To: Design
Subject: Kick-off, pneumatic sprue gripper with slide cylinder

A builder of take-out robots for injection moulding shops wants a gripper that reaches into the open mould, takes hold of the sprue and draws the moulding clear by a short stroke of its own, while the arm stands still. He will call off about 200 a year and stock spares, so his customers' workshops must be able to change the wearing parts.

What it must do:
- Grip sprues up to 9 mm thick, with 310 N at the tip of each jaw at 6 bar.
- Reach a sprue in a recess: the jaws stand at least 25 mm clear ahead of everything else.
- Advance and retract by 40 mm, at up to 300 mm/s.
- Carry a 2 kg moulding while the robot accelerates at 3 g in any direction, gravity included.
- Run around the clock, about 500,000 cycles a year, in hall air up to 40 °C with some plastic dust.

What it must fit:
- The robot's split clamp for a 30 mm h9 shank, which needs 70 mm of straight length.
- Filtered air at 6 bar through G1/8 ports. Valves, exhaust throttles and the stop circuit are on the robot. No electrics on the gripper.
- The gap between the mould halves: at most 375 mm long when retracted, 65 mm wide and 105 mm high, without hoses.
- The arm's load limit: at most 1.7 kg for the gripper.

We have turning, milling, sawing, sheet metal and welding in house. Outside suppliers cover castings, mouldings, extrusions, printed parts, springs, heat treatment and coatings, and the usual dealers supply pneumatics, bearings and fasteners.

The designer's answer:

**Two strokes in a narrow gap**

The load that shapes the structure is the moulding: 2 kg at 3 g is 60 N, in any direction, at the far end of an extended arm. The load that shapes the head is 310 N at each tip. At 200 a year I want bought cylinders and pieces cut from bar, since no die or mould would pay.

I need one cylinder to grip and one to advance. A compact cylinder of 32 mm bore has a 45 mm square body. Two side by side take 90 mm, over the 65 mm allowed. Two stacked above a 25 mm guide take 115 mm, over the 105 mm allowed. So they go in line, with the guide underneath: jaws, grip cylinder (43 mm), adapter plate and carriage (27.5 mm together), stroke cylinder (63 mm), rear plate and shank. That comes to 338 mm retracted.

The stroke cylinder rides with the carriage and its rod is held at the rear plate. All four air ports therefore move, and each hose needs a loop for 40 mm. The stroke cylinder has the plain piston, whose body is 10 mm shorter than the one with a switch magnet. With the longer one, rear plate and shank would have to move back by as much. The grip cylinder does have the magnet.

**From piston to teeth**

At 6 bar a 32 mm piston pushes with 0.6 × 804.2 = 483 N. I first consider two toggle links. A 15 mm link that has to spread a jaw's tail by 3.8 mm and stop 10° short of dead centre starts at 43°. There it gives 241 / tan 43° = 258 N at the tail, or about 186 N at the tip. A thick sprue would be held too weakly.

A wedge gives nearly the same force all the way. The cam yoke has flanks at 25°. Half the thrust becomes 241.5 / tan 25° = 518 N sideways on a roller 26.5 mm behind the pivot. The first teeth are 36.7 mm ahead of it, which leaves about 370 N before friction and slightly more as the jaw closes. I can lose 16% and still have 310 N. At 30° the tip gets 298 N even without friction. At 20° the yoke needs 10.7 mm of a 10 mm stroke; at 25° it needs 8.4 mm. A 25 mm bore gives 295 N of thrust and only some 225 N at the tip.

The same yoke opens the jaws with its outer horns, which are 2.7 mm thick. Opening pulls with 362 N, so each horn takes 181 / sin 25° = 428 N. It is worst off round the slot's end, on a 16.4 mm lever. On a section 11.5 × 3 mm that is about 407 MPa, or twice that if one jaw sticks. Aluminium would not last, so the yoke is 42CrMo4 bar at 30 HRC. Even that yields at about 700 MPa, so a stuck jaw can bend a horn: the horns must be made thicker before release.

Each roller is two 626 bearings on a 6 mm pin in the jaw's fork. The jaws turn in PTFE-lined flanged bushes on hardened 6 mm pins. They are milled from 7075, hollowed from the back to a web 2 mm thick under the first teeth, and stand 30.5 mm ahead of the cheeks. Open, the first teeth are 10.5 mm apart. The tooth faces slope by 3°, so they stand parallel on a sprue about 6.7 mm thick.

If one jaw meets a sprue that can't move, the yoke is pushed sideways with up to 483 / tan 25° = 1,036 N. The piston rod must not feel that. An acetal shoe on each face of the yoke runs in a groove of the cheek and takes it, and the rod drives the yoke through a coupling with sideways float. The shoes also land on the groove ends as the teeth meet, so empty jaws don't crush their teeth.

**A guide that hangs from one end**

The cylinder's own rod can't be the guide, because a round rod lets the head turn. A ball rail wants a stiff bed under its whole length, and this guide is free at the front. So the beam itself is the guide: stock 25 mm framing profile, 140 mm long, with plastic bearings. They tolerate dust and can be replaced.

Two acetal sliders in the carriage wrap the profile from both sides. An acetal pad under the stroke cylinder is the rear bearing, with a tee in the profile's top slot. The two bearings are 50 mm apart and the tip is 156.5 mm ahead of the sliders. The payload puts 60 × 156.5 / 50 = 188 N on the tee and 248 N on the sliders. With the head's own weight the sliders carry about 300 N on some 190 mm², or 1.6 MPa. A side load acts 52 mm above the profile's axis, so it also rolls the head: 60 × 52 / 18.5 = 169 N on one arm of each slider. The head's own weight adds about 80 N, which makes 2.6 MPa. At full stroke they overhang the profile by 5 mm, so their ends are relieved and the bearing faces stay on it.

With 0.1 mm of play over a span of about 80 mm, the head can tilt by roughly 0.2 mm at the tips. Roll on the narrow profile adds about as much sideways. To hold that, the slider seats in the carriage are cut in one set-up, and sliders and pad are milled to each batch of profile.

The profile's root is held by one M6 screw in its core. Extended, the payload and the head bring about 22 Nm there. Over half the profile's width that is 22,000 / 12.5 = 1.8 kN on an M6 with 13.5 mm of thread. To keep the joint from opening takes more, by my estimate nearly 5 kN of preload. This joint depends on its tightening torque, so that and the screw's class have to be set, and its fatigue worked out, before release.

The stroke needs little force: 3.1 kg at 3 g is 93 N, against 362 N on the weaker side. I keep the 32 mm bore because both cylinders then share bolt pattern and ports. The rod's coupling floats 0.75 mm to each side in the rear plate, so the bending of the profile doesn't load the rod.

Adapter, rear plate, carriage and cheeks are milled from 6061 and anodised. Couplings and roller pins are turned from 303 stainless bar. The shank is turned from 6061 with a 25 mm bore, which saves weight and leaves room for the rod's screw head.

**Putting it together and taking it apart**

Bushes, rollers and pins go into the jaws first. The lower cheek is screwed to the grip cylinder and serves as the table on which each jaw is led into the cam and pinned from above. The upper cheek then drops onto the pivot pins. Carriage and stroke cylinder are run onto the profile from its rear end and bolted together there, so that sliders and pad lie in line. Rear plate, rod screw, shank and end cap follow.

To change the sliders, the profile screw comes out and the profile draws out to the front. Jaws and shoes take longer: the head screws sit behind the adapter, and the adapter's own screws sit under the stroke cylinder, so shank, rear plate and stroke cylinder must come off first. That is the price of the short in-line stack.

**Against the memo**

- Tip force, 310 N: 370 N before friction; to be tested.
- Sprue, 9 mm: met, 10.5 mm at the first teeth. The gap narrows to about 7.5 mm at the back of the teeth, so the thickest sprues enter only partway.
- Jaws 25 mm clear: met, 30.5 mm.
- Stroke, 40 mm: met.
- Speed, 300 mm/s: 3.1 kg brings 0.14 J to the cylinder's bumpers. I expect them to take about 0.29 J, to be confirmed with the supplier. The robot's throttles must keep the speed down.
- 2 kg at 3 g: missed if the air fails, because the grip goes with it (see below). With air and the moulding's centre at the teeth, the grip needs a friction of 60 / (2 × 310) = 0.10, where plastic gives about 0.2, and the sliders see 2.6 MPa, where acetal bears about 7 MPa. A centre further ahead loads the guide more and twists the sprue in the jaws; that and the sag at the tips are to be tested.
- 500,000 cycles a year at 40 °C: to be tested, above all the shoes, the thickened horns and the web under the first teeth, where I estimate 175 MPa. The web's fatigue, with the notches of the teeth, has to be worked out first. The linkage is greased but open at the sides.
- Clamp: met, 30 h9 with 73 mm straight.
- Air: met, four G1/8 ports, no electrics.
- Envelope: met without the check valve named below, 338 × 56 × 94.5 mm; with it, to be checked.
- Mass, 1.7 kg: my own budget is 1,370 g. The pieces add up to about 1,490 g, 9% over that but inside the limit. That is without the check valve: it has about 210 g left for itself, its bracket and its lines, to be checked once it is chosen.
- Wearing parts: met with hex keys, spanners and a small press. Sliders and pad must be supplied with a profile of the same batch.

Two limits remain. The wedge doesn't lock itself, so the grip is lost with the air. And the stroke can't be sensed by groove switches; the buyer must be asked whether his robot needs that signal.

The first can drop 2 kg on someone, so before release the grip cylinder's closing line must get a pilot-operated check valve with a hand vent. The 65 mm of width leave no room for it at the port, and between the cylinder and the profile there are only 17 mm. Under the lower cheek, ahead of the end cap, nearly 50 mm of height are free. A valve has to be chosen for that place, and its bracket, the line to the closing port and the pilot line from the opening port have to be worked out. How long it holds the grip has to be tested. The model doesn't have this valve yet.

design.py (build123d, millimetres) builds the pieces and their assembly, and ends with product, the parts list, where each made piece names the folder of its shop programs. Its other words: bodies: what moves as one, the first standing still; joins: how the copies of a body hold; joints: a tree, each at 0 in the pose drawn; stops: copies that meet at the end of a range; loops: pins that close a linkage; cables: drawn only; order: each copy with the way it comes from, and how far; show: about six seconds of the product at work; stands: false if it is held, hung or bolted down; mounted: what a wall, door or bench holds; along: threaded on before the wire is fixed; yearly: how many are made in a year; spec: the ratings, loads, sizes and flows of such a product; drives: what moves each axis; tools: tool points with their payload; tolerances: datums, sizes and fits that matter, by piece. Part 1 of 2:

FILE: design.py
"""Pneumatic sprue gripper on a 40 mm slide. X runs from the jaws to the shank, from 0 at the front of the grip cylinder."""

from math import asin, atan2, cos, degrees, pi, radians, sin, sqrt, tan

from build123d import *


# Axes: heights above the underside of the carriage
GRIP_Z = 72
STROKE_Z = 64.5
GUIDE_Z = 20
STROKE = 40
BAR = 6  # rated air pressure
TIP_FORCE = 310
PAYLOAD_KG = 2
HOST_G = 3

# Holes
LEAD_IN = 0.3
DRILL_POINT = 140
G18 = 9.728  # G1/8 to ISO 228
PITCH = {2.5: 0.45, 3: 0.5, 4: 0.7, 5: 0.8, 6: 1, 8: 1.25, G18: 0.907}
TAP_DRILL = {3: 2.5, 4: 3.3, 5: 4.2, 6: 5, 8: 6.8, G18: 8.8}
CLEARANCE = {2.5: 2.9, 3: 3.4, 4: 4.5, 5: 5.5, 6: 6.6}
TAP_RUN_OUT = 1.6  # pitches of drilled hole under a thread
REAM_STOCK = 0.2
REAM_RUN_OUT = 0.6
PRESS = 0.02  # a hole that grips its dowel is this much under size
SLIP = 0.02  # and one that slips over it this much over

# Compact cylinders, bought: the catalogue sizes of the CQ2 pattern with a 32 mm bore
BORE = 32
GRIP_STROKE = 10
BODY = 45
BODY_CORNER_D = 60
RIB_W = 14
RIB_TOP = 27
RIB_R = 0.6
GROOVE_PITCH = 20  # C-slots for 4 mm round switches
GROOVE_D = 4.3
GROOVE_MOUTH = 3.3
GROOVE_SINK = 2.6
BOLT_SQUARE = 34
PLAIN, MAGNETIC = "CQ2B", "CDQ2B"  # the two types: a plain piston, or a longer one that carries a switch magnet
BASE_L = {PLAIN: 23, MAGNETIC: 33}  # a body is this much longer than its stroke
GRIP_TYPE = MAGNETIC
STROKE_TYPE = PLAIN  # the magnetic type doesn't fit between carriage and rear plate
GRIP_BODY_L = BASE_L[GRIP_TYPE] + GRIP_STROKE
STROKE_BODY_L = BASE_L[STROKE_TYPE] + STROKE
REAR_PORT = 7.5  # from the closed end
FRONT_PORT = 10.5  # from the rod end
PORT_THREAD = 8  # ISO 16030 asks for 7.4
BOLT_SINK_D = 9  # at both ends of each bolt hole
BOLT_SINK = 7
ROD_D = 16
ROD_OUT = 7
ROD_FLATS = 14
ROD_FLAT_L = 6
ROD_CHAMFER = 0.5
ROD_THREAD_D = 8
ROD_THREAD = 13
COLLAR_RECESS = (34, 21.5, 2.6)  # outside, inside and depth

# Their inside, without seals and bush
BOTTOM = 3
COLLAR_L = 10
BUMPER_D = 23
BUMPER_L = 2.5
CYLINDER_PLAY = 0.04
FEED_D = 2  # from each port to its end of the bore
REAR_FEED = 4.2
FRONT_FEED = 11.2

# Two pilots in the bolt holes' counterbores centre and clock each piece that a cylinder is bolted to
PILOT_D = 8.8
PILOT_L = 1.5
BODY_GAP = 0.4  # a body's sides touch nothing

# Floating couplings: each rod passes on its thrust, and leaves the side loads to a guide
COUPLING_SLACK = 0.1  # along the rod
STUD_L = 11  # the M8 end in the rod
STUD_CHAMFER = 0.9
STUD_RELIEF_D = 6.2
STUD_RELIEF_L = 2
EYE_COLLAR_D = 12  # the grip coupling pushes with its collar and pulls with its eye
EYE_COLLAR_L = 1.5
EYE_D = 8
EYE_END = 10.5
EYE_FLATS = 6
EYE_FLOAT = 0.25  # to each side
NECK_D = 10  # the stroke coupling's neck passes through the rear plate
NECK_FLOAT = 0.75  # to each side
NECK_SCREW = (5, 8)
NECK_THREAD = 8.2
NECK_WASHER = (5.3, 15, 1.2)
SPOOL_FLAT_L = 5.5

# Cheeks
CHEEK_L = 64.5
CHEEK_T = 12
CHEEK_GAP = 20.4
CHEEK_R = 10
CHEEK_CHAMFER = 2
CHEEK_SEAM = 0.4
PLATE_X = -32.5
PLATE_SEAT_D = 35
PLATE_SEAT = 0.8
PLATE_D = 33.5
PLATE_T = 0.6
NOSE_SINK_D = 8
NOSE_SINK = 4.8
CHEEK_THREAD = 10.3
SPACER_D = 7
SPACER_BORE = 4.2
SPACER_SEAT_D = 7.1
SPACER_SEAT = 1

# Jaw pivots
PIVOT_X = -57.5
PIVOT_Y = 11
PIN_D = 6  # H7 seats in the cheeks, blind in both
PIVOT_PIN_D = 5.98  # 6 f7, the shaft that ISO 3547 bushes ask for
PIVOT_PIN_L = 32
PIVOT_SEAT = 6
BUSH_D = 8  # H7 seat for an ISO 3547 bush
BUSH_BORE = 6.02  # the middle of its band once fitted
BUSH_PRESS = 0.04
BUSH_L = 8
BUSH_FLANGE_D = 12
BUSH_FLANGE_T = 1
BUSH_FLANGE_R = 1  # under the flange, the largest that ISO 3547 allows
BUSH_CHAMFER = 1.2  # the seat's mouth clears that radius
BUSH_SINK_D = 12.5
BUSH_SINK = 0.85

# Jaw, measured from its pivot as it stands open
JAW_W = 19.8
JAW_TIP = -37.5
JAW_TAIL = 32.5
JAW_BACK = 8
JAW_FRONT = -7.7
JAW_TIP_BACK = -0.3
JAW_KINK = -2
JAW_CHAMFER = 1
TAIL_CHAMFER = 1
TOOTH_ROOT = -4.9
TOOTH_SLOPE = 3
TOOTH_PITCH = 2
TOOTH_H = 0.8
TOOTH_COLUMNS = 15
TOOTH_ROWS = 10
SCOOP_W = 15
SCOOP_END = -5
SCOOP_FLOOR = -2.9  # 2 mm of web under the first teeth
RELIEF_Y = -7  # the jaw is hollowed to pass the cheek spacer
RELIEF_R = 15
FORK_W = 12.5
FORK_START = 8.5
FORK_R = 1
ROLLER_AT = (26.5, -0.5)
ROLLER_D = 19  # two 626 bearings
ROLLER_T = 6

# Roller pin and collar: pressed in flush, they stand into the fork and hold the inner rings between them
ROLLER_SEAT_D = 8
ROLLER_PRESS = 0.03
ROLLER_PIN_D = 5.99  # 6 g6, for inner rings that stand still
ROLLER_PIN_L = 19.3
ROLLER_PIN_CHAMFER = 0.6

# Cam yoke, measured from the end of the grip rod
YOKE_W = 56
YOKE_T = 11.5
YOKE_REAR = 1.5
HORN_TIP = (-30.5, 21)
HORN_R = 5
CAM_ANGLE = 25
CAM_SLOT_W = 19.1
CAM_SLOT_L = 11.7  # from the roller of the open jaw to the centre of the slot's end
WEDGE_R = 1
YOKE_SEAT_D = 17  # room for the rod's end
GRIP_TRAVEL = 8.4  # the shoes land in their grooves as the teeth meet, so empty jaws don't crush them

# Yoke guide: a shoe on each face runs in a groove of the cheek, under the points where the rollers press
GUIDE_PIN_D = 4
GUIDE_PIN_L = 32
GUIDE_PINS = [(-5.5, 0), (-15.5, 0)]  # the first also holds the coupling's eye
GUIDE_PIN_PRESS = 0.01
GUIDE_PIN_ROOM = 0.4  # beyond each end: ISO 8734 lets the length stray by 0.5
SHOE_L = 30
SHOE_W = 15.86  # acetal grows with its pins and with warmth
SHOE_T = 7.5
SHOE_R = 4.5
SHOE_LIFT = 0.2  # under the shoe and over it
SHOE_HOLE = 3.95
SHOE_BOSS_D = 7  # round the first pin; the shoe is pressed on until it meets the yoke
SHOE_GROOVE_W = 16
SHOE_GROOVE_REAR = 2.5  # room behind the shoe, to slide the lower cheek onto its pilots

# Adapter plate
CARRIAGE_W = 50
ADAPTER_TOP_T = 10.5
ADAPTER_T = 12.5
ADAPTER_STEP_Z = 5
ADAPTER_CHAMFER = 2
ADAPTER_WEB = 3  # under the heads of the head screws
ADAPTER_SCREW_Y = 17.5
DOWEL_D = 5
DOWEL_L = 10
DOWEL_OUT = 4.5
DOWEL_SEAT = 5
DOWEL_Y = 8
DOWEL_Z = -17.5
DOWEL_SLOT_L = 6  # one dowel enters a hole, the other a slot
ADAPTER_POCKET = (24, 30, 8.5)  # lightening pocket behind the grip cylinder
ADAPTER_POCKET_Z = 2
POCKET_R = 5.5

# Carriage
CARRIAGE_T = 15
SEAM = 0.2
NOTCH_W = 12
NOTCH_R = 3  # its floor
HEAD_SLOT_H = 15
HEAD_SLOT = 7
LEG_L = 40
LEG_REAR = 13
LIP_L = 5
LIP_R = 3
LEG_HOOK = 2.5  # each leg hooks under its slider
CARRIAGE_THREAD = 10.5
CARRIAGE_POCKET = (22, 28, HEAD_SLOT)  # lightening pocket behind the stroke cylinder
CARRIAGE_POCKET_Z = -4
ROOF_POCKET = (27, 24, 7)  # lightening pocket above the profile
ROOF_POCKET_X = -16
ROOF_POCKET_R = 7.5
BOSS_HOLE = 14
SLIDER_SINK_D = 6.5
SLIDER_SINK = 4.5

# Sliders
SLIDER_ROOM = 35
SLIDER_H = 34.94
SLIDER_W = 10
SLIDER_BOSS_D = 13.9
SLIDER_BOSS_L = 5
SLIDER_SCREW_Z = -15
SLIDER_RELIEF = 0.5  # both ends stand clear, so the faces that bear stay on the profile at full stroke
SLIDER_RELIEF_L = 7
SLIDER_RELIEF_R = 2
GUIDE_PLAY = 0.1  # sliders and pad are milled to the measured size of each batch of profile
GUIDE_TOLERANCE = 0.02  # plus or minus, on each face of a slider's web and of its seat in the carriage

# Guide profile, sawn from stock anodised framing 25 x 25 with 6 mm slots, and its cap
PROFILE = 25
PROFILE_L = 140
PROFILE_R = 1.5
PROFILE_LEAD_IN = 0.5  # the carriage goes on over the rear end
SLOT_W = 6
SLOT_LIP = 2
SLOT_ROOM = 13.5  # inside of the section
SLOT_DEPTH = 7.5
SLOT_SHOULDER = 4.2
VOID = 3.4
VOID_R = 0.6
VOID_SQUARE = 19.2
PROFILE_THREAD = 16
CAP_T = 3
CAP_SEAT_D = 5.5  # reamed in the profile's core
CAP_SEAT = 8
CAP_PEG_D = 5.6
CAP_PEG_L = 7
CAP_GROOVE_D = 5  # two grooves leave rings that grip
CAP_GROOVE_W = 1.2
CAP_GROOVES = (2, 4.4)
CAP_PIN_D = 3
CAP_PIN_L = 3

# Support pad: the slide's rear bearing, which rides with the stroke cylinder
PAD_L = 40
PAD_W = 35
PAD_T = STROKE_Z - BODY / 2 - GUIDE_Z - PROFILE / 2 - GUIDE_PLAY / 2
PAD_CHAMFER = 2
PAD_LEAD_IN = 0.5
TEE_NECK = (28, SLOT_W - GUIDE_PLAY, SLOT_LIP + GUIDE_PLAY)  # its tee runs in the top slot and holds it down
TEE_HEAD = (33.5, 11.5, 2.5)  # length, width and height
PAD_KEY = (14, 3.2, 0.8)  # in the mouth of a switch groove
PAD_SCREW = (2.5, 10)  # into nuts in the two lower switch grooves
PAD_SCREW_PITCH = 28
PAD_WASHER = (2.7, 6, 0.5)
PAD_SINK_D = 6.5
PAD_WEB = 5.5
SLOT_NUT_D = 4.2
SLOT_NUT_L = 8

# Rear plate and shank
REAR_X = 147
REAR_T = 8
REAR_H = 81.5
REAR_CHAMFER = 2.5
PROFILE_SEAT_W = PROFILE + GUIDE_PLAY
PROFILE_SEAT = 1.5
SPIGOT_HOLE = 28
SPIGOT_SEAT = 1.8
SPIGOT_D = 27.9
SPIGOT_L = 1.5
FLANGE_T = 8
FLANGE_CHAMFER = 0.7
SHANK_D = 29.96  # 30 h9 once anodised, for a split clamp
SHANK_CLAMP_L = 74
SHANK_R = 3
SHANK_CHAMFER = 0.8
SHANK_BORE = 25
FLANGE_WASHER_T = 1

# Standard screws: head diameter, key size
CAP_HEAD = {2.5: (4.5, 2), 3: (5.5, 2.5), 4: (7, 3), 5: (8.5, 4), 6: (10, 5)}
SUNK_HEAD = 13.44  # ISO 10642 M6
FLANGE_SCREW_D = 5

# Sizes that follow
CARRIAGE_X = GRIP_BODY_L + ADAPTER_T + CARRIAGE_T  # the face that carries the stroke cylinder
AXIS_STEP = GRIP_Z - STROKE_Z
GUIDE_DROP = STROKE_Z - GUIDE_Z
EAR_X = ADAPTER_TOP_T - ADAPTER_T - CARRIAGE_T + SEAM
EAR_Z = AXIS_STEP + ADAPTER_STEP_Z + SEAM
LEDGE_Z = AXIS_STEP - BODY / 2 - BODY_GAP
SHELF_Z = -BODY / 2 - BODY_GAP
LEG_FRONT = LEG_REAR - LEG_L
ROOF_Z = SLIDER_ROOM / 2 - GUIDE_DROP
LEG_T = (CARRIAGE_W - SLIDER_ROOM) / 2
SLIDER_X = LEG_REAR - LEG_L / 2
SLIDER_WEB = (SLIDER_ROOM - PROFILE - GUIDE_PLAY) / 2
PAD_X = CARRIAGE_X + STROKE_BODY_L - PAD_L / 2
PROFILE_X = REAR_X + PROFILE_SEAT - PROFILE_L
SHANK_L = FLANGE_T + FLANGE_WASHER_T + FLANGE_SCREW_D + SHANK_CLAMP_L
SPOOL_L = REAR_X - CARRIAGE_X - STROKE_BODY_L - ROD_OUT  # the stroke coupling, from the rod to the rear plate
NECK_END = SPOOL_L + REAR_T - SPIGOT_SEAT + COUPLING_SLACK
EYE_HOLE_D = GUIDE_PIN_D + 2 * EYE_FLOAT
EYE_HOLE_Z = -GUIDE_PINS[0][0] - EYE_FLOAT + COUPLING_SLACK
SHOE_Z = CHEEK_GAP / 2 + SHOE_LIFT
SHOE_HOLE_DEPTH = GUIDE_PIN_L / 2 + GUIDE_PIN_ROOM - SHOE_Z
SHOE_BOSS_L = SHOE_Z - YOKE_T / 2
SHOE_GROOVE_L = SHOE_GROOVE_REAR + SHOE_L + GRIP_TRAVEL
SHOE_GROOVE_X = SHOE_GROOVE_REAR - ROD_OUT - SHOE_GROOVE_L / 2
SHOE_GROOVE = SHOE_T + 2 * SHOE_LIFT
SPACER_L = CHEEK_GAP + 2 * SPACER_SEAT
ROLLER_COLLAR_L = JAW_W / 2 - ROLLER_T
SLOT_NUT_SINK = GROOVE_SINK + (sqrt(SLOT_NUT_D**2 - GROOVE_MOUTH**2) - sqrt(GROOVE_D**2 - GROOVE_MOUTH**2)) / 2  # drawn against the lips
ROLLER_X, ROLLER_Y = PIVOT_X + ROLLER_AT[0], PIVOT_Y + ROLLER_AT[1]
CAM = Vector(cos(radians(CAM_ANGLE)), sin(radians(CAM_ANGLE)))
CAM_START = Vector(ROLLER_X + ROD_OUT, ROLLER_Y)
CAM_END = CAM_START + CAM * CAM_SLOT_L
BOLTS = [(a * BOLT_SQUARE / 2, b * BOLT_SQUARE / 2) for a, b in ((1, 1), (-1, 1), (-1, -1), (1, -1))]
CHEEK_HOLES = [(PLATE_X + x, y) for x, y in BOLTS]
PIVOTS = [(PIVOT_X, PIVOT_Y), (PIVOT_X, -PIVOT_Y)]
CHEEK_SCREWS = [(0, side * BOLT_SQUARE / 2, (BOLT_SQUARE - CHEEK_GAP) / 2) for side in (1, -1)]
CAP_PINS = [(side * VOID_SQUARE / 2, side * VOID_SQUARE / 2) for side in (1, -1)]
PAD_SCREWS = [(a * PAD_SCREW_PITCH / 2, b * GROOVE_PITCH / 2) for a in (1, -1) for b in (1, -1)]
PILOTS = BOLTS[:2]  # the upper two, on adapter and carriage

# The plane of the tooth roots: X along the jaw, Z toward the other jaw
TEETH = Plane((JAW_TIP, TOOTH_ROOT, 0), x_dir=(cos(radians(TOOTH_SLOPE)), -sin(radians(TOOTH_SLOPE)), 0), z_dir=(-sin(radians(TOOTH_SLOPE)), -cos(radians(TOOTH_SLOPE)), 0))

# The cam turns the yoke's travel into the swing that brings the first teeth together
FIRST_TOOTH = TEETH.from_local_coords((TOOTH_H, 0, TOOTH_H))
ROLLER_LAG = atan2(ROLLER_AT[1], ROLLER_AT[0]) - radians(CAM_ANGLE)
JAW_SWING = degrees(asin(sin(ROLLER_LAG) + GRIP_TRAVEL * CAM.Y / Vector(ROLLER_AT).length) - ROLLER_LAG)

ON_BASE = (Align.CENTER, Align.CENTER, Align.MIN)
BESIDE = (Align.MIN, Align.CENTER, Align.MAX)


# Features


def revolved(*corners):
    """A solid of revolution about Z from its (diameter, z) corners."""
    with BuildPart() as solid:
        with BuildSketch(Plane.XZ):
            with BuildLine():
                Polyline([(d / 2, z) for d, z in corners], close=True)
            make_face()
        revolve(axis=Axis.Z)
    return solid.part


def ring(outside, inside, start, length):
    return revolved((inside, start), (outside, start), (outside, start + length), (inside, start + length))


def mouth(d, lead=LEAD_IN):
    return (0, 0), (d + 2 * lead, 0), (d, -lead)


def drill_end(d, depth, point=DRILL_POINT):
    return (d, -depth), (0, -depth - d / 2 / tan(radians(point / 2)))


def drilled_depth(d, thread):
    return thread + TAP_RUN_OUT * PITCH[d]


def flat_hole(d, depth):
    """A hole with a lead-in and a flat floor, or a through hole; like the others it goes down Z."""
    return revolved(*mouth(d), (d, -depth), (0, -depth))


def through_hole(d, depth, lead=LEAD_IN):
    """A through hole with a lead-in at each end."""
    return revolved(*mouth(d, lead), (d, lead - depth), (d + 2 * lead, -depth), (0, -depth))


def tapped_hole(d, thread, point=DRILL_POINT):
    return revolved(*mouth(d), (d, -thread), (TAP_DRILL[d], -thread), *drill_end(TAP_DRILL[d], drilled_depth(d, thread), point))


def reamed_hole(d, depth):
    drill = round(d - REAM_STOCK, 1)
    return revolved(*mouth(d), (d, -depth), (drill, -depth), *drill_end(drill, depth + REAM_RUN_OUT))


def pilot():
    return revolved((0, 0), (PILOT_D, 0), (PILOT_D, PILOT_L - LEAD_IN), (PILOT_D - 2 * LEAD_IN, PILOT_L), (0, PILOT_L))


def facing(origin, outward):
    """The place of a hole or a screw head on a face that looks that way."""
    return Location(Plane(origin, z_dir=outward))


def chamfered(width, height, corner, centre=(0, 0)):
    with BuildSketch() as outline:
        with Locations(centre):
            Rectangle(width, height)
        chamfer(outline.vertices(), corner)
    return outline.sketch


# Bought cylinders: Z runs from the closed end to the rod end, the port rib looks toward Y


def cylinder_section():
    with BuildSketch() as section:
        Rectangle(BODY, BODY)
        Circle(BODY_CORNER_D / 2, mode=Mode.INTERSECT)
        Rectangle(RIB_W, RIB_TOP, align=(Align.CENTER, Align.MIN))
        fillet(section.vertices().filter_by(lambda v: abs(v.X) < RIB_W), RIB_R)
        with PolarLocations(BODY / 2 - GROOVE_SINK, 4), GridLocations(0, GROOVE_PITCH, 1, 2):
            Circle(GROOVE_D / 2, mode=Mode.SUBTRACT)
            Rectangle(GROOVE_SINK, GROOVE_MOUTH, align=(Align.MIN, Align.CENTER), mode=Mode.SUBTRACT)
        with Locations(*BOLTS):
            Circle(CLEARANCE[5] / 2, mode=Mode.SUBTRACT)
    return section.sketch


def ports(length):
    """Each port, and the feed hole in its floor."""
    return [(REAR_PORT, REAR_FEED), (length - FRONT_PORT, length - FRONT_FEED)]


def cylinder_body(length):
    outside, inside, recess = COLLAR_RECESS
    with BuildPart() as body:
        extrude(cylinder_section(), length)
        add(revolved((0, BOTTOM), (BORE, BOTTOM), (BORE, length - COLLAR_L), (ROD_D + CYLINDER_PLAY, length - COLLAR_L), (ROD_D + CYLINDER_PLAY, length), (0, length)), mode=Mode.SUBTRACT)
        add(ring(outside, inside, length - recess, recess), mode=Mode.SUBTRACT)
        with Locations(*[(x, y, z) for x, y in BOLTS for z in (0, length - BOLT_SINK)]):
            Cylinder(BOLT_SINK_D / 2, BOLT_SINK, align=ON_BASE, mode=Mode.SUBTRACT)
        for port, feed in ports(length):
            with Locations(facing((0, RIB_TOP, port), (0, 1, 0))):
                add(tapped_hole(G18, PORT_THREAD, 180), mode=Mode.SUBTRACT)
            with Locations(facing((0, 0, feed), (0, 1, 0))):
                Cylinder(FEED_D / 2, RIB_TOP - PORT_THREAD, align=ON_BASE, mode=Mode.SUBTRACT)
    return body.part


def make_grip_cylinder():
    return cylinder_body(GRIP_BODY_L)


def make_stroke_cylinder():
    return cylinder_body(STROKE_BODY_L)


def piston_rod(length, stroke):
    """The rod with its piston and bumpers, drawn home in a body of that length."""
    piston, end = length - COLLAR_L - stroke - BOTTOM, length + ROD_OUT
    with BuildPart() as rod:
        with Locations((0, 0, BOTTOM)):
            Cylinder(ROD_D / 2, end - BOTTOM, align=ON_BASE)
            Cylinder(BUMPER_D / 2, piston, align=ON_BASE)
        with Locations((0, 0, BOTTOM + BUMPER_L)):
            Cylinder((BORE - CYLINDER_PLAY) / 2, piston - 2 * BUMPER_L, align=ON_BASE)
        chamfer(rod.edges().sort_by(Axis.Z)[-1], ROD_CHAMFER)
        with Locations((0, 0, end)):
            add(tapped_hole(ROD_THREAD_D, ROD_THREAD), mode=Mode.SUBTRACT)
            with PolarLocations(ROD_FLATS / 2, 2):
                Box(ROD_D, ROD_D, ROD_FLAT_L, align=BESIDE, mode=Mode.SUBTRACT)
    return rod.part


def make_grip_rod():
    return piston_rod(GRIP_BODY_L, GRIP_STROKE)


def make_stroke_rod():
    return piston_rod(STROKE_BODY_L, STROKE)


# Couplings: the face that seats on the rod is z = 0, and the stud points down


def stud():
    tip, relief = ROD_THREAD_D - 2 * STUD_CHAMFER, -STUD_RELIEF_L
    return (0, -STUD_L), (tip, -STUD_L), (ROD_THREAD_D, STUD_CHAMFER - STUD_L), (ROD_THREAD_D, relief), (STUD_RELIEF_D, relief), (STUD_RELIEF_D, 0)


def make_grip_coupling():
    with BuildPart() as coupling:
        add(revolved(*stud(), (EYE_COLLAR_D, 0), (EYE_COLLAR_D, EYE_COLLAR_L), (EYE_D, EYE_COLLAR_L), (EYE_D, EYE_END), (0, EYE_END)))
        chamfer(coupling.edges().sort_by(Axis.Z)[-1], LEAD_IN)
        with Locations((0, 0, EYE_END)), PolarLocations(EYE_FLATS / 2, 2):
            Box(EYE_D, EYE_D, EYE_END - EYE_COLLAR_L, align=BESIDE, mode=Mode.SUBTRACT)
        with Locations(facing((0, 0, EYE_HOLE_Z), (1, 0, 0))):
            Hole(EYE_HOLE_D / 2)
    return coupling.part


def make_stroke_coupling():
    """Its screw and washer are tight on the neck, and the rear plate lies free between washer and spool."""
    with BuildPart() as coupling:
        add(revolved(*stud(), (ROD_D, 0), (ROD_D, SPOOL_L), (NECK_D, SPOOL_L), (NECK_D, NECK_END), (0, NECK_END)))
        chamfer(coupling.edges().sort_by(Axis.Z)[-1], LEAD_IN)
        with Locations((0, 0, SPOOL_FLAT_L)), PolarLocations(ROD_FLATS / 2, 2):
            Box(ROD_D, ROD_D, SPOOL_FLAT_L, align=BESIDE, mode=Mode.SUBTRACT)
        with Locations((0, 0, NECK_END)):
            add(tapped_hole(NECK_SCREW[0], NECK_THREAD), mode=Mode.SUBTRACT)
    return coupling.part


# Head: a cheek's inner face is z = 0, and its rear face x = 0


def cheek_outline(rear=0):
    with BuildSketch() as outline:
        with Locations((rear, 0)):
            Rectangle(CHEEK_L + rear, BODY, align=(Align.MAX, Align.CENTER))
        fillet(outline.vertices().group_by(Axis.X)[0], CHEEK_R)
    return outline.sketch


def shoe_groove():
    with BuildSketch() as groove, Locations((SHOE_GROOVE_X, 0)):
        RectangleRounded(SHOE_GROOVE_L, SHOE_GROOVE_W, SHOE_R)
    return groove.sketch


def cheek(rear):
    """The threads for the head screws begin at x = rear, on pilots if that lies behind the rear face."""
    with BuildPart() as part:
        extrude(cheek_outline(), CHEEK_T)
        chamfer(part.faces().sort_by(Axis.Z)[-1].edges().sort_by(Axis.X)[:-1], CHEEK_CHAMFER)
        chamfer(part.faces().sort_by(Axis.X)[-1].edges(), CHEEK_SEAM)
        extrude(shoe_groove(), SHOE_GROOVE, mode=Mode.SUBTRACT)
        chamfer(part.faces().sort_by(Axis.Z)[0].inner_wires()[0].edges(), LEAD_IN)
        with Locations(*[(x, y, CHEEK_T) for x, y in CHEEK_HOLES]):
            add(through_hole(5, CHEEK_T), mode=Mode.SUBTRACT)
        with Locations(*[facing((x, y, 0), (0, 0, -1)) for x, y in PIVOTS]):
            add(reamed_hole(PIN_D, PIVOT_SEAT), mode=Mode.SUBTRACT)
        with Locations(facing((PIVOT_X, 0, 0), (0, 0, -1))):
            add(flat_hole(SPACER_SEAT_D, SPACER_SEAT), mode=Mode.SUBTRACT)
        with Locations(*[facing(at, (1, 0, 0)) for at in CHEEK_SCREWS]):
            if rear:
                add(pilot())
            with Locations((0, 0, rear)):
                add(tapped_hole(5, CHEEK_THREAD + rear, 180), mode=Mode.SUBTRACT)
    return part.part


def make_upper_cheek():
    """The pivot pins locate it on the lower cheek."""
    with BuildPart() as part:
        add(cheek(0))
        with Locations((PLATE_X, 0, CHEEK_T - PLATE_SEAT)):
            Cylinder(PLATE_SEAT_D / 2, PLATE_SEAT, align=ON_BASE, mode=Mode.SUBTRACT)
        with Locations((PIVOT_X, 0, CHEEK_T)):
            CounterBoreHole(CLEARANCE[4] / 2, NOSE_SINK_D / 2, NOSE_SINK)
    return part.part


def make_lower_cheek():
    with BuildPart() as part:
        add(cheek(PILOT_L))
        with Locations(facing((PIVOT_X, 0, SPACER_SEAT), (0, 0, -1))):
            add(flat_hole(4, CHEEK_T), mode=Mode.SUBTRACT)
    return part.part


def make_type_plate():
    with BuildPart() as plate:
        Cylinder(PLATE_D / 2, PLATE_T, align=ON_BASE)
    return plate.part


def make_cheek_spacer():
    with BuildPart() as spacer:
        Cylinder(SPACER_D / 2, SPACER_L, align=ON_BASE)
        Hole(SPACER_BORE / 2)
    return spacer.part


def jaw_outline():
    # The step behind the teeth slopes at 45 degrees, as the last groove leaves it
    crest = lambda along, up: tuple(TEETH.from_local_coords((along, 0, up)))[:2]
    last = TOOTH_COLUMNS * TOOTH_PITCH
    step = (TEETH.from_local_coords((last, 0, 0)).Y - JAW_FRONT) / (sin(radians(TOOTH_SLOPE)) + cos(radians(TOOTH_SLOPE)))
    with BuildSketch() as outline:
        with BuildLine():
            Polyline(crest(TOOTH_H * tan(radians(TOOTH_SLOPE)), TOOTH_H), crest(last + TOOTH_H, TOOTH_H), crest(last + step, step), (JAW_TAIL, JAW_FRONT), (JAW_TAIL, JAW_BACK), (JAW_KINK, JAW_BACK), (JAW_TIP, JAW_TIP_BACK), close=True)
        make_face()
        chamfer(outline.vertices().group_by(Axis.X)[-1], TAIL_CHAMFER)
        with Locations((0, RELIEF_Y - RELIEF_R)):
            Circle(RELIEF_R, mode=Mode.SUBTRACT)
    return outline.sketch


def tooth_groove(length):
    """A 90 degree groove along Y, with its root on the origin."""
    with BuildPart() as groove:
        with BuildSketch(Plane.XZ):
            Polygon((0, 0), (TOOTH_PITCH / 2, TOOTH_PITCH / 2), (-TOOTH_PITCH / 2, TOOTH_PITCH / 2), align=None)
        extrude(amount=length / 2, both=True)
    return groove.part


def make_jaw():
    """The origin is on the pivot; the teeth look toward -Y."""
    toothed = TOOTH_COLUMNS * TOOTH_PITCH
    with BuildPart() as jaw:
        extrude(jaw_outline(), JAW_W / 2, both=True)
        back = jaw.edges().filter_by(Plane.XY).filter_by(lambda e: e.center().Y > JAW_TIP_BACK and e.length > JAW_W)
        chamfer(back, JAW_CHAMFER)
        with BuildSketch(Plane.XZ.offset(-SCOOP_FLOOR)):
            SlotCenterPoint((JAW_TIP, 0), (SCOOP_END - SCOOP_W / 2, 0), SCOOP_W)
        extrude(amount=SCOOP_FLOOR - JAW_BACK, mode=Mode.SUBTRACT)
        with BuildSketch(Plane.XZ), Locations((FORK_START, 0)):
            RectangleRounded(JAW_TAIL, FORK_W, FORK_R, align=(Align.MIN, Align.CENTER))
        extrude(amount=JAW_BACK, both=True, mode=Mode.SUBTRACT)
        with BuildSketch(Plane.XZ), Locations((JAW_TAIL, 0)):
            RegularPolygon(FORK_W / 2 + LEAD_IN, 4)
        extrude(amount=JAW_BACK, both=True, mode=Mode.SUBTRACT)
        with Locations(*[facing((0, 0, side * JAW_W / 2), (0, 0, side)) for side in (1, -1)]):
            Cylinder(BUSH_SINK_D / 2, 2 * BUSH_SINK, mode=Mode.SUBTRACT)
        with Locations((0, 0, JAW_W / 2 - BUSH_SINK)):
            add(through_hole(BUSH_D, JAW_W - 2 * BUSH_SINK, BUSH_CHAMFER), mode=Mode.SUBTRACT)
        with Locations((*ROLLER_AT, JAW_W / 2)):
            add(through_hole(ROLLER_SEAT_D, JAW_W), mode=Mode.SUBTRACT)
        with Locations(TEETH), Locations((toothed / 2, 0)):
            with GridLocations(TOOTH_PITCH, 0, TOOTH_COLUMNS + 1, 1):
                add(tooth_groove(2 * JAW_W), mode=Mode.SUBTRACT)
            with GridLocations(0, TOOTH_PITCH, 1, TOOTH_ROWS + 1):
                add(tooth_groove(toothed), rotation=(0, 0, 90), mode=Mode.SUBTRACT)
    return jaw.part


def make_roller_pin():
    """The face of its head is z = 0."""
    head = ROLLER_SEAT_D + ROLLER_PRESS
    with BuildPart() as pin:
        Cylinder(head / 2, ROLLER_COLLAR_L, align=ON_BASE)
        chamfer(pin.edges().filter_by(GeomType.CIRCLE), LEAD_IN)
        Cylinder(ROLLER_PIN_D / 2, ROLLER_PIN_L, align=ON_BASE)
        chamfer(pin.edges().sort_by(Axis.Z)[-1], ROLLER_PIN_CHAMFER)
    return pin.part


def make_roller_collar():
    with BuildPart() as collar:
        Cylinder((ROLLER_SEAT_D + ROLLER_PRESS) / 2, ROLLER_COLLAR_L, align=ON_BASE)
        chamfer(collar.edges().filter_by(GeomType.CIRCLE), LEAD_IN)
        Hole((PIN_D + SLIP) / 2)
    return collar.part


def yoke_outline():
    shoulder = HORN_TIP[0] + (YOKE_W / 2 - HORN_TIP[1]) / tan(radians(CAM_ANGLE))
    with BuildSketch() as outline:
        with BuildLine():
            Polyline((YOKE_REAR, 0), (YOKE_REAR, YOKE_W / 2), (shoulder, YOKE_W / 2), HORN_TIP, (HORN_TIP[0], 0), close=True)
        make_face()
        fillet(outline.vertices().group_by(Axis.Y)[-1].sort_by(Axis.X)[0], HORN_R)
        SlotCenterPoint(CAM_START - CAM * CAM_SLOT_L, CAM_END, CAM_SLOT_W, mode=Mode.SUBTRACT)
        mirror(about=Plane.XZ)
        fillet(outline.vertices().filter_by(lambda v: abs(v.Y) < WEDGE_R).sort_by(Axis.X)[0], WEDGE_R)
    return outline.sketch


def make_cam_yoke():
    """The wedge spreads the rollers to close the jaws; the horns draw them together to open."""
    with BuildPart() as yoke:
        extrude(yoke_outline(), YOKE_T / 2, both=True)
        with Locations(facing((0, 0, 0), (1, 0, 0))):
            Cylinder(YOKE_SEAT_D / 2, YOKE_REAR, align=ON_BASE, mode=Mode.SUBTRACT)
            Hole(EYE_COLLAR_D / 2 + EYE_FLOAT, EYE_COLLAR_L)
        with Locations(facing((-EYE_COLLAR_L, 0, 0), (1, 0, 0))):
            add(flat_hole(EYE_D + 2 * EYE_FLOAT, EYE_END + 2 * EYE_FLOAT - EYE_COLLAR_L), mode=Mode.SUBTRACT)
        with Locations(*[(x, y, YOKE_T / 2) for x, y in GUIDE_PINS]):
            add(through_hole(GUIDE_PIN_D - GUIDE_PIN_PRESS, YOKE_T), mode=Mode.SUBTRACT)
    return yoke.part


def shoe_outline():
    with BuildSketch() as outline:
        RectangleRounded(SHOE_L, SHOE_W, SHOE_R, align=(Align.MAX, Align.CENTER))
    return outline.sketch


def make_guide_shoe():
    """The face toward the yoke is z = 0; its rear end is level with the rod's."""
    with BuildPart() as shoe:
        extrude(shoe_outline(), SHOE_T)
        chamfer(shoe.faces().sort_by(Axis.Z)[-1].edges(), LEAD_IN)
        with BuildSketch(), Locations(GUIDE_PINS[0]):
            Circle(SHOE_BOSS_D / 2)
        extrude(amount=-SHOE_BOSS_L)
        for at, boss in zip(GUIDE_PINS, (SHOE_BOSS_L, 0)):
            with Locations(facing((*at, -boss), (0, 0, -1))):
                add(flat_hole(SHOE_HOLE, boss + SHOE_HOLE_DEPTH), mode=Mode.SUBTRACT)
    return shoe.part


# Slide


def make_adapter_plate():
    """The origin is on the grip axis, in the face that carries the grip cylinder."""
    with BuildPart() as plate:
        with BuildSketch(Plane.YZ):
            add(chamfered(CARRIAGE_W, BODY, ADAPTER_CHAMFER))
        extrude(amount=ADAPTER_T)
        with BuildSketch(Plane.YZ), Locations((0, ADAPTER_POCKET_Z)):
            RectangleRounded(*ADAPTER_POCKET[:2], POCKET_R)
        extrude(amount=ADAPTER_POCKET[2], mode=Mode.SUBTRACT)
        with Locations((ADAPTER_TOP_T, 0, ADAPTER_STEP_Z)):
            Box(ADAPTER_T, CARRIAGE_W, BODY, align=(Align.MIN, Align.CENTER, Align.MIN), mode=Mode.SUBTRACT)
        with Locations(*[facing((0, y, z), (-1, 0, 0)) for y, z in PILOTS]):
            add(pilot())
        for y, z in BOLTS:
            thick = ADAPTER_TOP_T if z > ADAPTER_STEP_Z else ADAPTER_T
            with Locations(facing((thick, y, z), (1, 0, 0))):
                CounterBoreHole(CLEARANCE[5] / 2, BOLT_SINK_D / 2, thick - ADAPTER_WEB)
        with Locations(*[facing((ADAPTER_T, side * ADAPTER_SCREW_Y, -AXIS_STEP), (1, 0, 0)) for side in (1, -1)]):
            add(flat_hole(6, ADAPTER_T), mode=Mode.SUBTRACT)
        with BuildSketch(Plane.YZ.offset(ADAPTER_T)), Locations((-DOWEL_Y, DOWEL_Z)):
            SlotOverall(DOWEL_SLOT_L, DOWEL_D + SLIP)
        extrude(amount=-DOWEL_SEAT, mode=Mode.SUBTRACT)
        chamfer(plate.edges(Select.LAST).group_by(Axis.X)[-1], LEAD_IN)
        with Locations(facing((ADAPTER_T, DOWEL_Y, DOWEL_Z), (1, 0, 0))):
            add(reamed_hole(DOWEL_D + SLIP, DOWEL_SEAT), mode=Mode.SUBTRACT)
    return plate.part


def make_carriage():
    """The origin is on the stroke axis, in the face that carries the stroke cylinder."""
    with BuildPart() as carriage:
        with BuildSketch(Plane.XZ) as side_view:
            with BuildLine():
                Polyline((0, BODY / 2), (EAR_X, BODY / 2), (EAR_X, EAR_Z), (-CARRIAGE_T, EAR_Z), (-CARRIAGE_T, LEDGE_Z), (LEG_FRONT - LIP_L, LEDGE_Z), (LEG_FRONT - LIP_L, ROOF_Z), (LEG_FRONT, ROOF_Z), (LEG_FRONT, -STROKE_Z), (LEG_REAR, -STROKE_Z), (LEG_REAR, SHELF_Z), (0, SHELF_Z), close=True)
            make_face()
            fillet(side_view.vertices().sort_by_distance((LEG_FRONT, ROOF_Z))[0], LIP_R)
            Rectangle(HEAD_SLOT, HEAD_SLOT_H, align=(Align.MAX, Align.CENTER), mode=Mode.SUBTRACT)
        extrude(amount=CARRIAGE_W / 2, both=True)
        with BuildSketch(Plane.YZ):
            with Locations((0, -GUIDE_DROP)):
                Rectangle(SLIDER_ROOM, SLIDER_ROOM)
                Rectangle(SLIDER_ROOM - 2 * LEG_HOOK, GUIDE_Z, align=(Align.CENTER, Align.MAX))
            with Locations((0, EAR_Z)):
                RectangleRounded(NOTCH_W, BODY, NOTCH_R, align=(Align.CENTER, Align.MIN))
        extrude(amount=LEG_L, both=True, mode=Mode.SUBTRACT)
        with BuildSketch(Plane.XY.offset(ROOF_Z)), Locations((ROOF_POCKET_X, 0)):
            RectangleRounded(*ROOF_POCKET[:2], ROOF_POCKET_R)
        extrude(amount=ROOF_POCKET[2], mode=Mode.SUBTRACT)
        with BuildSketch(Plane.YZ), Locations((0, CARRIAGE_POCKET_Z)):
            RectangleRounded(*CARRIAGE_POCKET[:2], POCKET_R)
        extrude(amount=-CARRIAGE_POCKET[2], mode=Mode.SUBTRACT)
        with Locations(*[facing((0, y, z), (1, 0, 0)) for y, z in PILOTS]):
            add(pilot())
        for y, z in BOLTS:
            start = PILOT_L if (y, z) in PILOTS else 0
            with Locations(facing((start, y, z), (1, 0, 0))):
                add(tapped_hole(5, CARRIAGE_THREAD + start), mode=Mode.SUBTRACT)
        for side in (1, -1):
            with Locations(facing((-CARRIAGE_T, side * DOWEL_Y, DOWEL_Z + AXIS_STEP), (-1, 0, 0))):
                add(reamed_hole(DOWEL_D - PRESS, DOWEL_L - DOWEL_OUT), mode=Mode.SUBTRACT)
            with Locations(facing((-HEAD_SLOT, side * ADAPTER_SCREW_Y, 0), (1, 0, 0))):
                Hole(CLEARANCE[6] / 2, CARRIAGE_T)
            with Locations(facing((SLIDER_X, side * CARRIAGE_W / 2, -GUIDE_DROP), (0, side, 0))):
                Hole(BOSS_HOLE / 2, LEG_T)
            with Locations(facing((SLIDER_X, side * CARRIAGE_W / 2, SLIDER_SCREW_Z - GUIDE_DROP), (0, side, 0))):
                CounterBoreHole(CLEARANCE[3] / 2, SLIDER_SINK_D / 2, SLIDER_SINK, LEG_T)
    return carriage.part


def make_slider():
    """Its back is z = 0 and its boss points down; X is the way it runs."""
    with BuildPart() as slider:
        Box(LEG_L, SLIDER_H, SLIDER_W, align=ON_BASE)
        with Locations((0, 0, SLIDER_WEB)):
            Box(LEG_L, PROFILE + GUIDE_PLAY, SLIDER_W, align=ON_BASE, mode=Mode.SUBTRACT)
        with BuildSketch(Plane.XY.offset(SLIDER_WEB - SLIDER_RELIEF)), GridLocations(LEG_L, 0, 2, 1):
            RectangleRounded(2 * SLIDER_RELIEF_L, PROFILE + GUIDE_PLAY + 2 * SLIDER_RELIEF, SLIDER_RELIEF_R)
        extrude(amount=SLIDER_W, mode=Mode.SUBTRACT)
        with BuildSketch():
            Circle(SLIDER_BOSS_D / 2)
        extrude(amount=-SLIDER_BOSS_L)
        chamfer(slider.edges().sort_by(Axis.Z)[0], LEAD_IN)
        with Locations(facing((0, SLIDER_SCREW_Z, 0), (0, 0, -1))):
            add(flat_hole(3, SLIDER_W), mode=Mode.SUBTRACT)
    return slider.part


def profile_outline():
    with BuildSketch() as outline:
        RectangleRounded(PROFILE, PROFILE, PROFILE_R)
    return outline.sketch


def profile_section():
    half = [(0, SLOT_W), (SLOT_LIP, SLOT_W), (SLOT_LIP, SLOT_ROOM), (SLOT_SHOULDER, SLOT_ROOM), (SLOT_DEPTH, SLOT_W)]
    slot = [(-depth, width / 2) for depth, width in half] + [(-depth, -width / 2) for depth, width in reversed(half)]
    with BuildSketch() as section:
        add(profile_outline())
        with PolarLocations(PROFILE / 2, 4):
            Polygon(*slot, align=None, mode=Mode.SUBTRACT)
        with GridLocations(VOID_SQUARE, VOID_SQUARE, 2, 2):
            RectangleRounded(VOID, VOID, VOID_R, mode=Mode.SUBTRACT)
        Circle(TAP_DRILL[6] / 2, mode=Mode.SUBTRACT)
    return section.sketch


def make_guide_profile():
    """The capped end is at z = 0."""
    with BuildPart() as profile:
        extrude(profile_outline(), PROFILE_L)
        chamfer(profile.faces().sort_by(Axis.Z)[-1].edges(), PROFILE_LEAD_IN)
        extrude(profile_section(), PROFILE_L, mode=Mode.INTERSECT)
        with Locations((0, 0, PROFILE_L)):
            add(flat_hole(6, PROFILE_THREAD), mode=Mode.SUBTRACT)
        with Locations(facing((0, 0, 0), (0, 0, -1))):
            add(reamed_hole(CAP_SEAT_D, CAP_SEAT), mode=Mode.SUBTRACT)
    return profile.part


def make_end_cap():
    """The peg grips the profile's core; two pins in its corners keep the cap square."""
    with BuildPart() as cap:
        extrude(profile_outline(), -CAP_T)
        Cylinder(CAP_PEG_D / 2, CAP_PEG_L, align=ON_BASE)
        chamfer(cap.edges().sort_by(Axis.Z)[-1], LEAD_IN)
        for start in CAP_GROOVES:
            add(ring(CAP_PEG_D + 1, CAP_GROOVE_D, start, CAP_GROOVE_W), mode=Mode.SUBTRACT)
        with Locations(*CAP_PINS):
            Cylinder(CAP_PIN_D / 2, CAP_PIN_L, align=ON_BASE)
    return cap.part


def tee_head():
    with BuildSketch() as head:
        SlotOverall(*TEE_HEAD[:2])
    return head.sketch


def make_support_pad():
    """The face that slides on the profile is z = 0."""
    with BuildPart() as pad:
        extrude(chamfered(PAD_L, PAD_W, PAD_CHAMFER), PAD_T)
        chamfer(pad.faces().sort_by(Axis.Z)[0].edges(), PAD_LEAD_IN)
        with BuildSketch():
            SlotOverall(*TEE_NECK[:2])
        extrude(amount=-TEE_NECK[2])
        with BuildSketch(Plane.XY.offset(-TEE_NECK[2])):
            add(tee_head())
        extrude(amount=-TEE_HEAD[2])
        with BuildSketch(Plane.XY.offset(PAD_T)), Locations((0, GROOVE_PITCH / 2)):
            SlotOverall(*PAD_KEY[:2])
        extrude(amount=PAD_KEY[2])
        with Locations(*[facing((x, y, 0), (0, 0, -1)) for x, y in PAD_SCREWS]):
            CounterBoreHole(CLEARANCE[PAD_SCREW[0]] / 2, PAD_SINK_D / 2, PAD_T - PAD_WEB, PAD_T)
    return pad.part


def rear_outline():
    return chamfered(BODY, REAR_H, REAR_CHAMFER, (0, (BODY - REAR_H) / 2))


def profile_seat():
    with BuildSketch() as seat:
        with Locations((0, -GUIDE_DROP)):
            RectangleRounded(PROFILE_SEAT_W, PROFILE_SEAT_W, PROFILE_R + (PROFILE_SEAT_W - PROFILE) / 2)
    return seat.sketch


def make_rear_plate():
    """The origin is on the stroke axis, in the front face; Z points to the rear and Y up."""
    with BuildPart() as plate:
        extrude(rear_outline(), REAR_T)
        extrude(profile_seat(), PROFILE_SEAT, mode=Mode.SUBTRACT)
        chamfer(plate.faces().sort_by(Axis.Z)[0].inner_wires()[0].edges(), LEAD_IN)
        with Locations(facing((0, 0, 0), (0, 0, -1))):
            add(flat_hole(NECK_D + 2 * NECK_FLOAT, REAR_T), mode=Mode.SUBTRACT)
        with Locations((0, 0, REAR_T)):
            add(flat_hole(SPIGOT_HOLE, SPIGOT_SEAT), mode=Mode.SUBTRACT)
        with Locations(*BOLTS):
            Hole(CLEARANCE[5] / 2)
        with Locations((0, -GUIDE_DROP, REAR_T)):  # the profile screw lies flush
            CounterSinkHole(CLEARANCE[6] / 2, SUNK_HEAD / 2, counter_sink_angle=90)
    return plate.part


def flange_outline():
    with BuildSketch() as outline:
        Rectangle(BODY, BODY)
        Circle(BODY_CORNER_D / 2, mode=Mode.INTERSECT)
    return outline.sketch


def make_shank():
    """The flange's seating face is z = 0."""
    with BuildPart() as shank:
        extrude(flange_outline(), FLANGE_T)
        chamfer(shank.faces().sort_by(Axis.Z)[-1].edges(), FLANGE_CHAMFER)
        with Locations((0, 0, FLANGE_T)):
            Cylinder(SHANK_D / 2, SHANK_L - FLANGE_T, align=ON_BASE)
        fillet(shank.edges().filter_by(lambda e: e.is_closed).sort_by(Axis.Z)[0], SHANK_R)
        chamfer(shank.edges().sort_by(Axis.Z)[-1], SHANK_CHAMFER)
        with BuildSketch():
            Circle(SPIGOT_D / 2)
        extrude(amount=-SPIGOT_L)
        chamfer(shank.edges().sort_by(Axis.Z)[0], LEAD_IN)
        with Locations((0, 0, SHANK_L)):
            add(flat_hole(SHANK_BORE, SHANK_L + SPIGOT_L), mode=Mode.SUBTRACT)
        with Locations(*BOLTS):
            Hole(CLEARANCE[5] / 2)
    return shank.part


# Standard parts


def keyed(blank, top, key, depth):
    with BuildPart() as screw:
        add(blank)
        with BuildSketch(Plane.XY.offset(top)):
            RegularPolygon(key / 2, 6, major_radius=False)
        extrude(amount=-depth, mode=Mode.SUBTRACT)
    return screw.part

def screw_tip(d, length):
    tip = min(0.12 * d, 0.6)
    return (0, -length), (d - 2 * tip, -length), (d, tip - length)


def make_cap_screw(d, length):
    head, key = CAP_HEAD[d]
    return keyed(revolved(*screw_tip(d, length), (d, 0), (head, 0), (head, 0.9 * d), (0.9 * head, d), (0, d)), d, key, 0.55 * d)


def make_sunk_screw(length):
    return keyed(revolved(*screw_tip(6, length), (6, (6 - SUNK_HEAD) / 2), (SUNK_HEAD, 0), (0, 0)), 0, 4, 2.6)


def make_nut():
    flats, height = 8, 4.7
    with BuildPart() as nut:
        with BuildSketch():
            RegularPolygon(flats / 2, 6, major_radius=False)
        extrude(amount=height)
        add(revolved((5, 0), (flats, 0), (flats + 2, 0.6), (flats + 2, height - 0.6), (flats, height), (5, height)), mode=Mode.INTERSECT)
    return nut.part


def make_washer(bore, outside, thickness):
    return ring(outside, bore, 0, thickness)


def make_roller_inner_ring():
    return ring(10.2, PIN_D, 0, ROLLER_T)


def make_roller_outer_ring():
    return ring(ROLLER_D, 10.7, 0, ROLLER_T)


def make_dowel(d, length):
    with BuildPart() as dowel:
        Cylinder(d / 2, length, align=ON_BASE)
        chamfer(dowel.edges().filter_by(GeomType.CIRCLE), d / 10)
    return dowel.part


def make_bush():
    """The face of its flange is z = 0."""
    bore, outside = BUSH_BORE, BUSH_D + BUSH_PRESS
    with BuildPart() as bush:
        add(revolved((bore, 0), (BUSH_FLANGE_D, 0), (BUSH_FLANGE_D, -BUSH_FLANGE_T), (outside, -BUSH_FLANGE_T), (outside, -BUSH_L), (bore, -BUSH_L)))
        fillet(bush.edges().filter_by(GeomType.CIRCLE).group_by(Axis.Z)[1].sort_by(SortBy.RADIUS)[0], BUSH_FLANGE_R)
    return bush.part


def make_slot_nut():
    """A round nut that lies along X in a switch groove."""
    with BuildPart() as nut:
        Cylinder(SLOT_NUT_D / 2, SLOT_NUT_L, rotation=(0, 90, 0))
        Hole(PAD_SCREW[0] / 2)
    return nut.part


# Places

GRIP = Location(Plane((GRIP_BODY_L, 0, GRIP_Z), x_dir=(0, 0, -1), z_dir=(-1, 0, 0)))
SLIDE = Location(Plane((CARRIAGE_X, 0, STROKE_Z), x_dir=(0, 1, 0), z_dir=(1, 0, 0)))
REAR = SLIDE * Pos(0, 0, REAR_X - CARRIAGE_X)
HEAD = Pos(0, 0, GRIP_Z)
FLIP = Rot(180, 0, 0)
SIDES = [HEAD, HEAD * FLIP]  # the far and the near jaw; the upper and the lower cheek
JAWS = [side * Pos(PIVOT_X, PIVOT_Y, 0) for side in SIDES]
YOKE = Pos(-ROD_OUT, 0, 0)
STROKE_ROD_END = SLIDE * Pos(0, 0, STROKE_BODY_L + ROD_OUT)
SLIDERS = [Location(Plane((CARRIAGE_X + SLIDER_X, side * SLIDER_ROOM / 2, GUIDE_Z), x_dir=(side, 0, 0), z_dir=(0, -side, 0))) for side in (1, -1)]
PAD = Pos(PAD_X, 0, STROKE_Z - BODY / 2)  # its top face
GUIDE = SLIDE * Pos(0, -GUIDE_DROP, PROFILE_X - CARRIAGE_X)
CHEEK_TOP = CHEEK_GAP / 2 + CHEEK_T
TO_REAR = (1, 0, 0)


def along(z):
    return Pos(0, 0, z)


if __name__ == "__main__":
    jaw, slider, shoe = make_jaw(), make_slider(), make_guide_shoe()
    assembly = Compound(children=[
        REAR * along(REAR_T) * make_shank(),  # Shank-1
        REAR * make_rear_plate(),  # Rear plate-1
        *[REAR * Pos(x, y, REAR_T + FLANGE_T) * make_washer(5.3, 9, FLANGE_WASHER_T) for x, y in BOLTS],  # Flange washer
        *[REAR * Pos(x, y, REAR_T + FLANGE_T + FLANGE_WASHER_T) * make_cap_screw(FLANGE_SCREW_D, 25) for x, y in BOLTS],  # Flange screw
        *[REAR * Pos(x, y, 0) * FLIP * make_washer(5.3, 10, FLANGE_WASHER_T) for x, y in BOLTS],  # Nut washer
        *[REAR * Pos(x, y, -FLANGE_WASHER_T) * FLIP * make_nut() for x, y in BOLTS],  # Flange nut
        GUIDE * make_guide_profile(),  # Guide profile-1
        REAR * Pos(0, -GUIDE_DROP, REAR_T) * make_sunk_screw(20),  # Profile screw-1
        GUIDE * make_end_cap(),  # End cap-1
        SLIDE * make_stroke_cylinder(),  # Stroke cylinder-1
        SLIDE * make_stroke_rod(),  # Stroke rod-1
        STROKE_ROD_END * make_stroke_coupling(),  # Stroke coupling-1
        STROKE_ROD_END * along(NECK_END) * make_washer(*NECK_WASHER),  # Rod washer-1
        STROKE_ROD_END * along(NECK_END + NECK_WASHER[2]) * make_cap_screw(*NECK_SCREW),  # Rod screw-1
        *[SLIDE * Pos(x, y, STROKE_BODY_L - BOLT_SINK) * make_cap_screw(5, 65) for x, y in BOLTS],  # Cylinder screw
        PAD * along(-PAD_T) * make_support_pad(),  # Support pad-1
        *[PAD * Pos(x, y, SLOT_NUT_SINK) * make_slot_nut() for x, y in PAD_SCREWS],  # Slot nut
        *[PAD * Pos(x, y, -PAD_WEB) * FLIP * make_washer(*PAD_WASHER) for x, y in PAD_SCREWS],  # Pad washer
        *[PAD * Pos(x, y, -PAD_WEB - PAD_WASHER[2]) * FLIP * make_cap_screw(*PAD_SCREW) for x, y in PAD_SCREWS],  # Pad screw
        Pos(CARRIAGE_X, 0, STROKE_Z) * make_carriage(),  # Carriage-1
        *[at * slider for at in SLIDERS],  # Slider
        *[at * Pos(0, SLIDER_SCREW_Z, SLIDER_SINK - LEG_T) * FLIP * make_cap_screw(3, 12) for at in SLIDERS],  # Slider screw
        HEAD * Pos(GRIP_BODY_L, 0, 0) * make_adapter_plate(),  # Adapter plate-1
        *[facing((GRIP_BODY_L + ADAPTER_T - DOWEL_OUT, side * DOWEL_Y, GRIP_Z + DOWEL_Z), TO_REAR) * make_dowel(DOWEL_D, DOWEL_L) for side in (1, -1)],  # Adapter dowel
        *[SLIDE * Pos(side * ADAPTER_SCREW_Y, 0, -HEAD_SLOT) * make_cap_screw(6, 20) for side in (1, -1)],  # Adapter screw
        GRIP * make_grip_cylinder(),  # Grip cylinder-1
        GRIP * make_grip_rod(),  # Grip rod-1
        GRIP * along(GRIP_BODY_L + ROD_OUT) * make_grip_coupling(),  # Grip coupling-1
        *[GRIP * Pos(x, y, -ADAPTER_WEB) * FLIP * make_cap_screw(5, 55) for x, y in BOLTS],  # Head screw
        SIDES[0] * along(CHEEK_GAP / 2) * make_upper_cheek(),  # Upper cheek-1
        SIDES[1] * along(CHEEK_GAP / 2) * make_lower_cheek(),  # Lower cheek-1
        HEAD * Pos(PLATE_X, 0, CHEEK_TOP - PLATE_SEAT) * make_type_plate(),  # Type plate-1
        HEAD * Pos(PIVOT_X, 0, -SPACER_L / 2) * make_cheek_spacer(),  # Cheek spacer-1
        HEAD * Pos(PIVOT_X, 0, CHEEK_TOP - NOSE_SINK) * make_cap_screw(4, 35),  # Nose screw-1
        *[HEAD * Pos(x, y, -PIVOT_PIN_L / 2) * make_dowel(PIVOT_PIN_D, PIVOT_PIN_L) for x, y in PIVOTS],  # Pivot pin
        HEAD * YOKE * make_cam_yoke(),  # Cam yoke-1
        *[HEAD * YOKE * Pos(x, y, -GUIDE_PIN_L / 2) * make_dowel(GUIDE_PIN_D, GUIDE_PIN_L) for x, y in GUIDE_PINS],  # Guide pin
        *[side * YOKE * along(SHOE_Z) * shoe for side in SIDES],  # Guide shoe
        *[at * jaw for at in JAWS],  # Jaw
        *[at * end * along(JAW_W / 2 - BUSH_SINK + BUSH_FLANGE_T) * make_bush() for at in JAWS for end in (Pos(), FLIP)],  # Pivot bush
        *[at * Pos(*ROLLER_AT, JAW_W / 2) * FLIP * make_roller_pin() for at in JAWS],  # Roller pin
        *[at * Pos(*ROLLER_AT, -JAW_W / 2) * make_roller_collar() for at in JAWS],  # Roller collar
        *[at * Pos(*ROLLER_AT, z) * make_roller_inner_ring() for at in JAWS for z in (0, -ROLLER_T)],  # Roller inner ring
        *[at * Pos(*ROLLER_AT, z) * make_roller_outer_ring() for at in JAWS for z in (0, -ROLLER_T)],  # Roller outer ring
    ])


def made(folder, material, finish, **more):
    return {"folder": folder, "material": material, "finish": finish, **more}


def copies(name, *numbers):
    return [f"{name}-{n}" for n in numbers]


def put(names, way, travel, **more):
    return {"put": names if isinstance(names, list) else [names], "from": way, "travel": travel, **more}


FRONT, BACK, UP, DOWN = [-1, 0, 0], [1, 0, 0], [0, 0, 1], [0, 0, -1]
FOUR = (1, 2, 3, 4)


def thread(male, d, start, end):
    return {"male": male, "d": d, "pitch": PITCH[d], "from": start, "to": end}


def cylinder_unit(name, kind, stroke, body_grams, rod_grams):
    """The fixed and the moving part of a bought cylinder. In its order code, TF is G threads, D double acting, C bumpers and Z grooves on all sides."""
    length = BASE_L[kind] + stroke
    magnet = "with" if kind == MAGNETIC else "without"
    unit = f"compact pneumatic cylinder {BORE} x {stroke}, SMC {kind}{BORE}TF-{stroke}DCZ, {magnet} piston magnet, body {BASE_L[kind]} + stroke = {length} long, double acting, 0.5 to 10 bar, G1/8, greased seals, rubber bumpers"
    end = length + ROD_OUT
    return {
        f"{name} cylinder": {"bought": unit, "material": EXTRUDED, "finish": SATIN, "grams": body_grams, "threads": [thread(False, G18, [0, RIB_TOP, port], [0, RIB_TOP - PORT_THREAD, port]) for port, _ in ports(length)]},
        f"{name} rod": {"bought": unit, "material": "steel C45", "finish": "chrome", "grams": rod_grams, "threads": [thread(False, ROD_THREAD_D, [0, 0, end], [0, 0, end - ROD_THREAD])]},
    }


def jaw_steps(n):
    pair = (2 * n - 1, 2 * n)
    top, bottom = (UP, DOWN) if n == 1 else (DOWN, UP)
    return {"group": f"jaw {n}", "steps": [
        {"put": [f"Jaw-{n}"]},
        put(f"Pivot bush-{pair[0]}", top, 10),
        put(f"Pivot bush-{pair[1]}", bottom, 10),
        put(f"Roller collar-{n}", bottom, 6),
        *[put([f"Roller inner ring-{k}", f"Roller outer ring-{k}"], BACK, 20) for k in pair[::-1]],
        put(f"Roller pin-{n}", top, 22),
    ]}


def into_cam(side):
    """A jaw's roller leaves its slot along the flank, then straight ahead."""
    return [[-6 * CAM.X, -6 * side * CAM.Y, 0], [-25, 0, 0]]


def air_ways(joint, at, length):
    """Each port is open to its end of the bore, and the piston shuts the one off from the other."""
    mouths = [list((at * Pos(0, RIB_TOP - 2, port)).position) for port, _ in ports(length)]
    rooms = [list((at * Pos(0, BORE / 2 - 0.3, feed)).position) for _, feed in ports(length)]
    feeds = [{"of": "air", "bar": BAR, "in": port, "out": room, "open": {joint: 0}, "bore": 1.5} for port, room in zip(mouths, rooms)]
    return [*feeds, {"of": "air", "bar": BAR, "in": mouths[0], "out": mouths[1], "shut": {joint: 0}}]


THRUST = round(BAR / 10 * pi * BORE**2 / 4)
CLEAR, SATIN, BLACK = "#d6d9db anodised aluminium", "#a8a9a9 anodised aluminium", "#2b2b2d anodised aluminium"
ALUMINIUM, EXTRUDED, HARD_ALUMINIUM = "aluminium 6061-T6", "aluminium 6063-T6", "aluminium 7075-T6"
STUD_THREAD = thread(True, ROD_THREAD_D, [0, 0, -STUD_RELIEF_L], [0, 0, -STUD_L])
HOOK_Y = (SLIDER_ROOM - LEG_HOOK) / 2
SEAT_FACES = [(HOOK_Y, ROOF_Z), *[(side * y, z) for side in (1, -1) for y, z in ((SLIDER_ROOM / 2, ROOF_Z - LEG_HOOK), (HOOK_Y, ROOF_Z - SLIDER_ROOM))]]  # the roof, and each leg and hook
TOOL_POINT = [PIVOT_X + JAW_TIP + TOOTH_PITCH, 0, GRIP_Z]

product = {
    "name": "Pneumatic sprue gripper with slide cylinder",
    "yearly": 200,
    "stands": False,
    "mounted": ["Shank-1"],
    "pieces": {
        "Shank": made("shank", ALUMINIUM, CLEAR),
        "Rear plate": made("rear_plate", ALUMINIUM, CLEAR),
        "Guide profile": made("guide_profile", EXTRUDED, SATIN),
        "End cap": made("end_cap", "acetal (POM)", "black plastic"),
        "Support pad": made("support_pad", "acetal (POM)", "#e2e2e0 plastic"),
        "Grip coupling": made("grip_coupling", "stainless steel 303", "stainless steel", threads=[STUD_THREAD]),
